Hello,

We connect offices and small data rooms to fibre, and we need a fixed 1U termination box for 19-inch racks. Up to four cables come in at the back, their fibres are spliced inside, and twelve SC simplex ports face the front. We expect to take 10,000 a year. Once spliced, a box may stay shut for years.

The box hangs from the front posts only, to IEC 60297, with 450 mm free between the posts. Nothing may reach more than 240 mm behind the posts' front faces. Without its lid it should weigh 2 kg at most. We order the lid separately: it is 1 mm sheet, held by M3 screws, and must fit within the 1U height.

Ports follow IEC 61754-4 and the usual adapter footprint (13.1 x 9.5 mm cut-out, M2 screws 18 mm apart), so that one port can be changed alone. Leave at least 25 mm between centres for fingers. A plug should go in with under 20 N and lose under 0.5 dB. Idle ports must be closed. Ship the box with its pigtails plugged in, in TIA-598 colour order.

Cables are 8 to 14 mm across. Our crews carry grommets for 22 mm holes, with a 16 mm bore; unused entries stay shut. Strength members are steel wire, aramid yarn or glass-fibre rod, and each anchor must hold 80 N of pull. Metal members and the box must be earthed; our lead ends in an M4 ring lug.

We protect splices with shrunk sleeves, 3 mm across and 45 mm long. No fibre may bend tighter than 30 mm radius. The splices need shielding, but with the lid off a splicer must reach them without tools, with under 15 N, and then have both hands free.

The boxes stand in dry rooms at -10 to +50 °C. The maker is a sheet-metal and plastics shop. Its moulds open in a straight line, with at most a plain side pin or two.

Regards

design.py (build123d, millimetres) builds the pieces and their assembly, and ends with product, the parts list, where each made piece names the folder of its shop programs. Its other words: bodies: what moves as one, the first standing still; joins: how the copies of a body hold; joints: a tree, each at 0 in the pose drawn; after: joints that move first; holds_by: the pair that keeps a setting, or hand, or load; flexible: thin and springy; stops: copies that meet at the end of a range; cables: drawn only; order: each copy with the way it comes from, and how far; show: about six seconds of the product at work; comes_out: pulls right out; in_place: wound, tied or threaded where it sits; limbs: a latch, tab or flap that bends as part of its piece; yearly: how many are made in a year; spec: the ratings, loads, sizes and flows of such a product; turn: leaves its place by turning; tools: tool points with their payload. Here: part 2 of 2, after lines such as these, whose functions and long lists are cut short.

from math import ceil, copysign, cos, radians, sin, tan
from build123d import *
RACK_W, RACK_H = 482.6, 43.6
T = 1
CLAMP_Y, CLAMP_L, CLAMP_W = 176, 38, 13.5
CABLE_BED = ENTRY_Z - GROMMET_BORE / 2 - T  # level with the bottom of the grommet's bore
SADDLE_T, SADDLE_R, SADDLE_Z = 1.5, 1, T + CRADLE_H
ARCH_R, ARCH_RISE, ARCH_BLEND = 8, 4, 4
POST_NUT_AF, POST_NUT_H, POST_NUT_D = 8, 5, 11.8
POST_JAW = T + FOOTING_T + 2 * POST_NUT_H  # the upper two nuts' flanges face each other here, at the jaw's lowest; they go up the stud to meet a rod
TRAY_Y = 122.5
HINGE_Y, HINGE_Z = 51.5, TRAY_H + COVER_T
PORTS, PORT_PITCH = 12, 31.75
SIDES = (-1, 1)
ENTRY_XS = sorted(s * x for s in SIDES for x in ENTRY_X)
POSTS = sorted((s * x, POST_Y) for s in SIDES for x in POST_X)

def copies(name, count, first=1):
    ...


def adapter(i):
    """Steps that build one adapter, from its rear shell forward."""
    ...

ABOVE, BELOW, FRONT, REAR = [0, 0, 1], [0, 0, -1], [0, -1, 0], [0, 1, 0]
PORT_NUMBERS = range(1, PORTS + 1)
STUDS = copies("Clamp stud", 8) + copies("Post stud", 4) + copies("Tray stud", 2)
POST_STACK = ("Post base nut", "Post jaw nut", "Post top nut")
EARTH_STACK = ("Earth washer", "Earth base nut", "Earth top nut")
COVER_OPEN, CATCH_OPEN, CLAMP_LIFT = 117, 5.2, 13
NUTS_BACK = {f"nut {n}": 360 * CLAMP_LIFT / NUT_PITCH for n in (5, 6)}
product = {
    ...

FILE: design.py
    "order": [
        {"put": ["Chassis-1"]},
        {"put": STUDS, "from": BELOW, "travel": 35},
        {"put": copies("Footing", 2), "from": ABOVE, "travel": 45},
        {"put": ["Earth stud-1"], "path": [[0, -30, 0], [0, 0, 45]]},
        *[{"put": copies("Clinch nut", 2, 2 + s), "path": [[-20 * s, 0, 0], [0, 0, 45]]} for s in SIDES],
        {"put": ["Front panel-1"], "from": FRONT, "travel": 20},  # welded and coated before anything else goes in
        *[{"put": [f"Ear-{n}"], "from": [s, 0, 0], "travel": 10} for n, s in enumerate(SIDES, 1)],
        *[{"put": copies("Ear screw", 2, 2 + s), "from": [s, 0, 0], "travel": 35} for s in SIDES],
        *[{"put": [f"{name}-1"], "from": REAR, "travel": 20} for name in EARTH_STACK],
        *[{"put": put, "from": ABOVE, "travel": 45} for put in (
            copies("Cradle", 4), copies("Saddle", 4), *[copies(name, 4) for name in POST_STACK],
            ["Splice tray-1"], copies("Tray washer", 2), copies("Spring washer", 10), copies("Clamp nut", 8) + copies("Tray nut", 2), copies("Splice sleeve", 12))],
        {"put": ["Tray cover-1"], "turn": {"at": [0, TRAY_Y + HINGE_Y, T + HINGE_Z], "axis": [-1, 0, 0], "angle": 90}, "from": ABOVE, "travel": 35},
        *[step for i in PORT_NUMBERS for step in (adapter(i), {"put": [f"@adapter {i}"], "from": FRONT, "travel": 20})],
        {"put": copies("Adapter screw", 2 * PORTS), "from": FRONT, "travel": 20},
        {"put": copies("Pigtail plug", PORTS), "path": [[0, 18, 0], [0, 0, 30]]},
        {"put": ["Bundle wrap-1"], "in_place": "wound"},
        {"put": copies("Dust cap", PORTS), "from": FRONT, "travel": 10},
    ],
    "show": [
        {"move": {"catch": CATCH_OPEN}, "seconds": 0.4},
        {"move": {"cover": COVER_OPEN}, "seconds": 1.2},
        {"move": {"catch": 0, **NUTS_BACK}, "seconds": 0.8},
        {"move": {"saddle": CLAMP_LIFT, "cap": 25}, "seconds": 0.8},
        {"move": {"saddle": 0, "cap": 0}, "seconds": 0.8},
        {"move": {"catch": CATCH_OPEN, **dict.fromkeys(NUTS_BACK, 0)}, "seconds": 0.8},
        {"move": {"cover": 0}, "seconds": 1.2},  # the cover's edge itself pushes the catch aside on its ramp
        {"move": {"catch": 0}, "seconds": 0.3},
    ],
    "spec": {
        "size": [RACK_W, None, RACK_H],
        "grams": 1570,
        "watts": 0,
        "mates": [["Ear-1", "rack 19 1U"]],
        "loads": [{"on": "Post top nut-3", "newtons": 100, "way": REAR, "at": [*POSTS[2], POST_JAW + POST_NUT_H]},  # the cable's pull, at the height of a 14 mm cable's axis
                  {"on": "Saddle-2", "newtons": 250, "way": ABOVE, "at": [ENTRY_XS[1], CLAMP_Y, SADDLE_Z + ARCH_RISE]},  # the clamp's squeeze
                  {"on": "Cradle-2", "newtons": 250, "way": BELOW, "at": [ENTRY_XS[1], CLAMP_Y, T + CABLE_BED]},
                  {"on": "Adapter shell-7", "newtons": 20, "way": REAR}],  # plugging in
        "swap": {"pull": FRONT, "grip": "Ear-1", "tools": True},  # the four M6 screws that are undone belong to the rack
    },
}
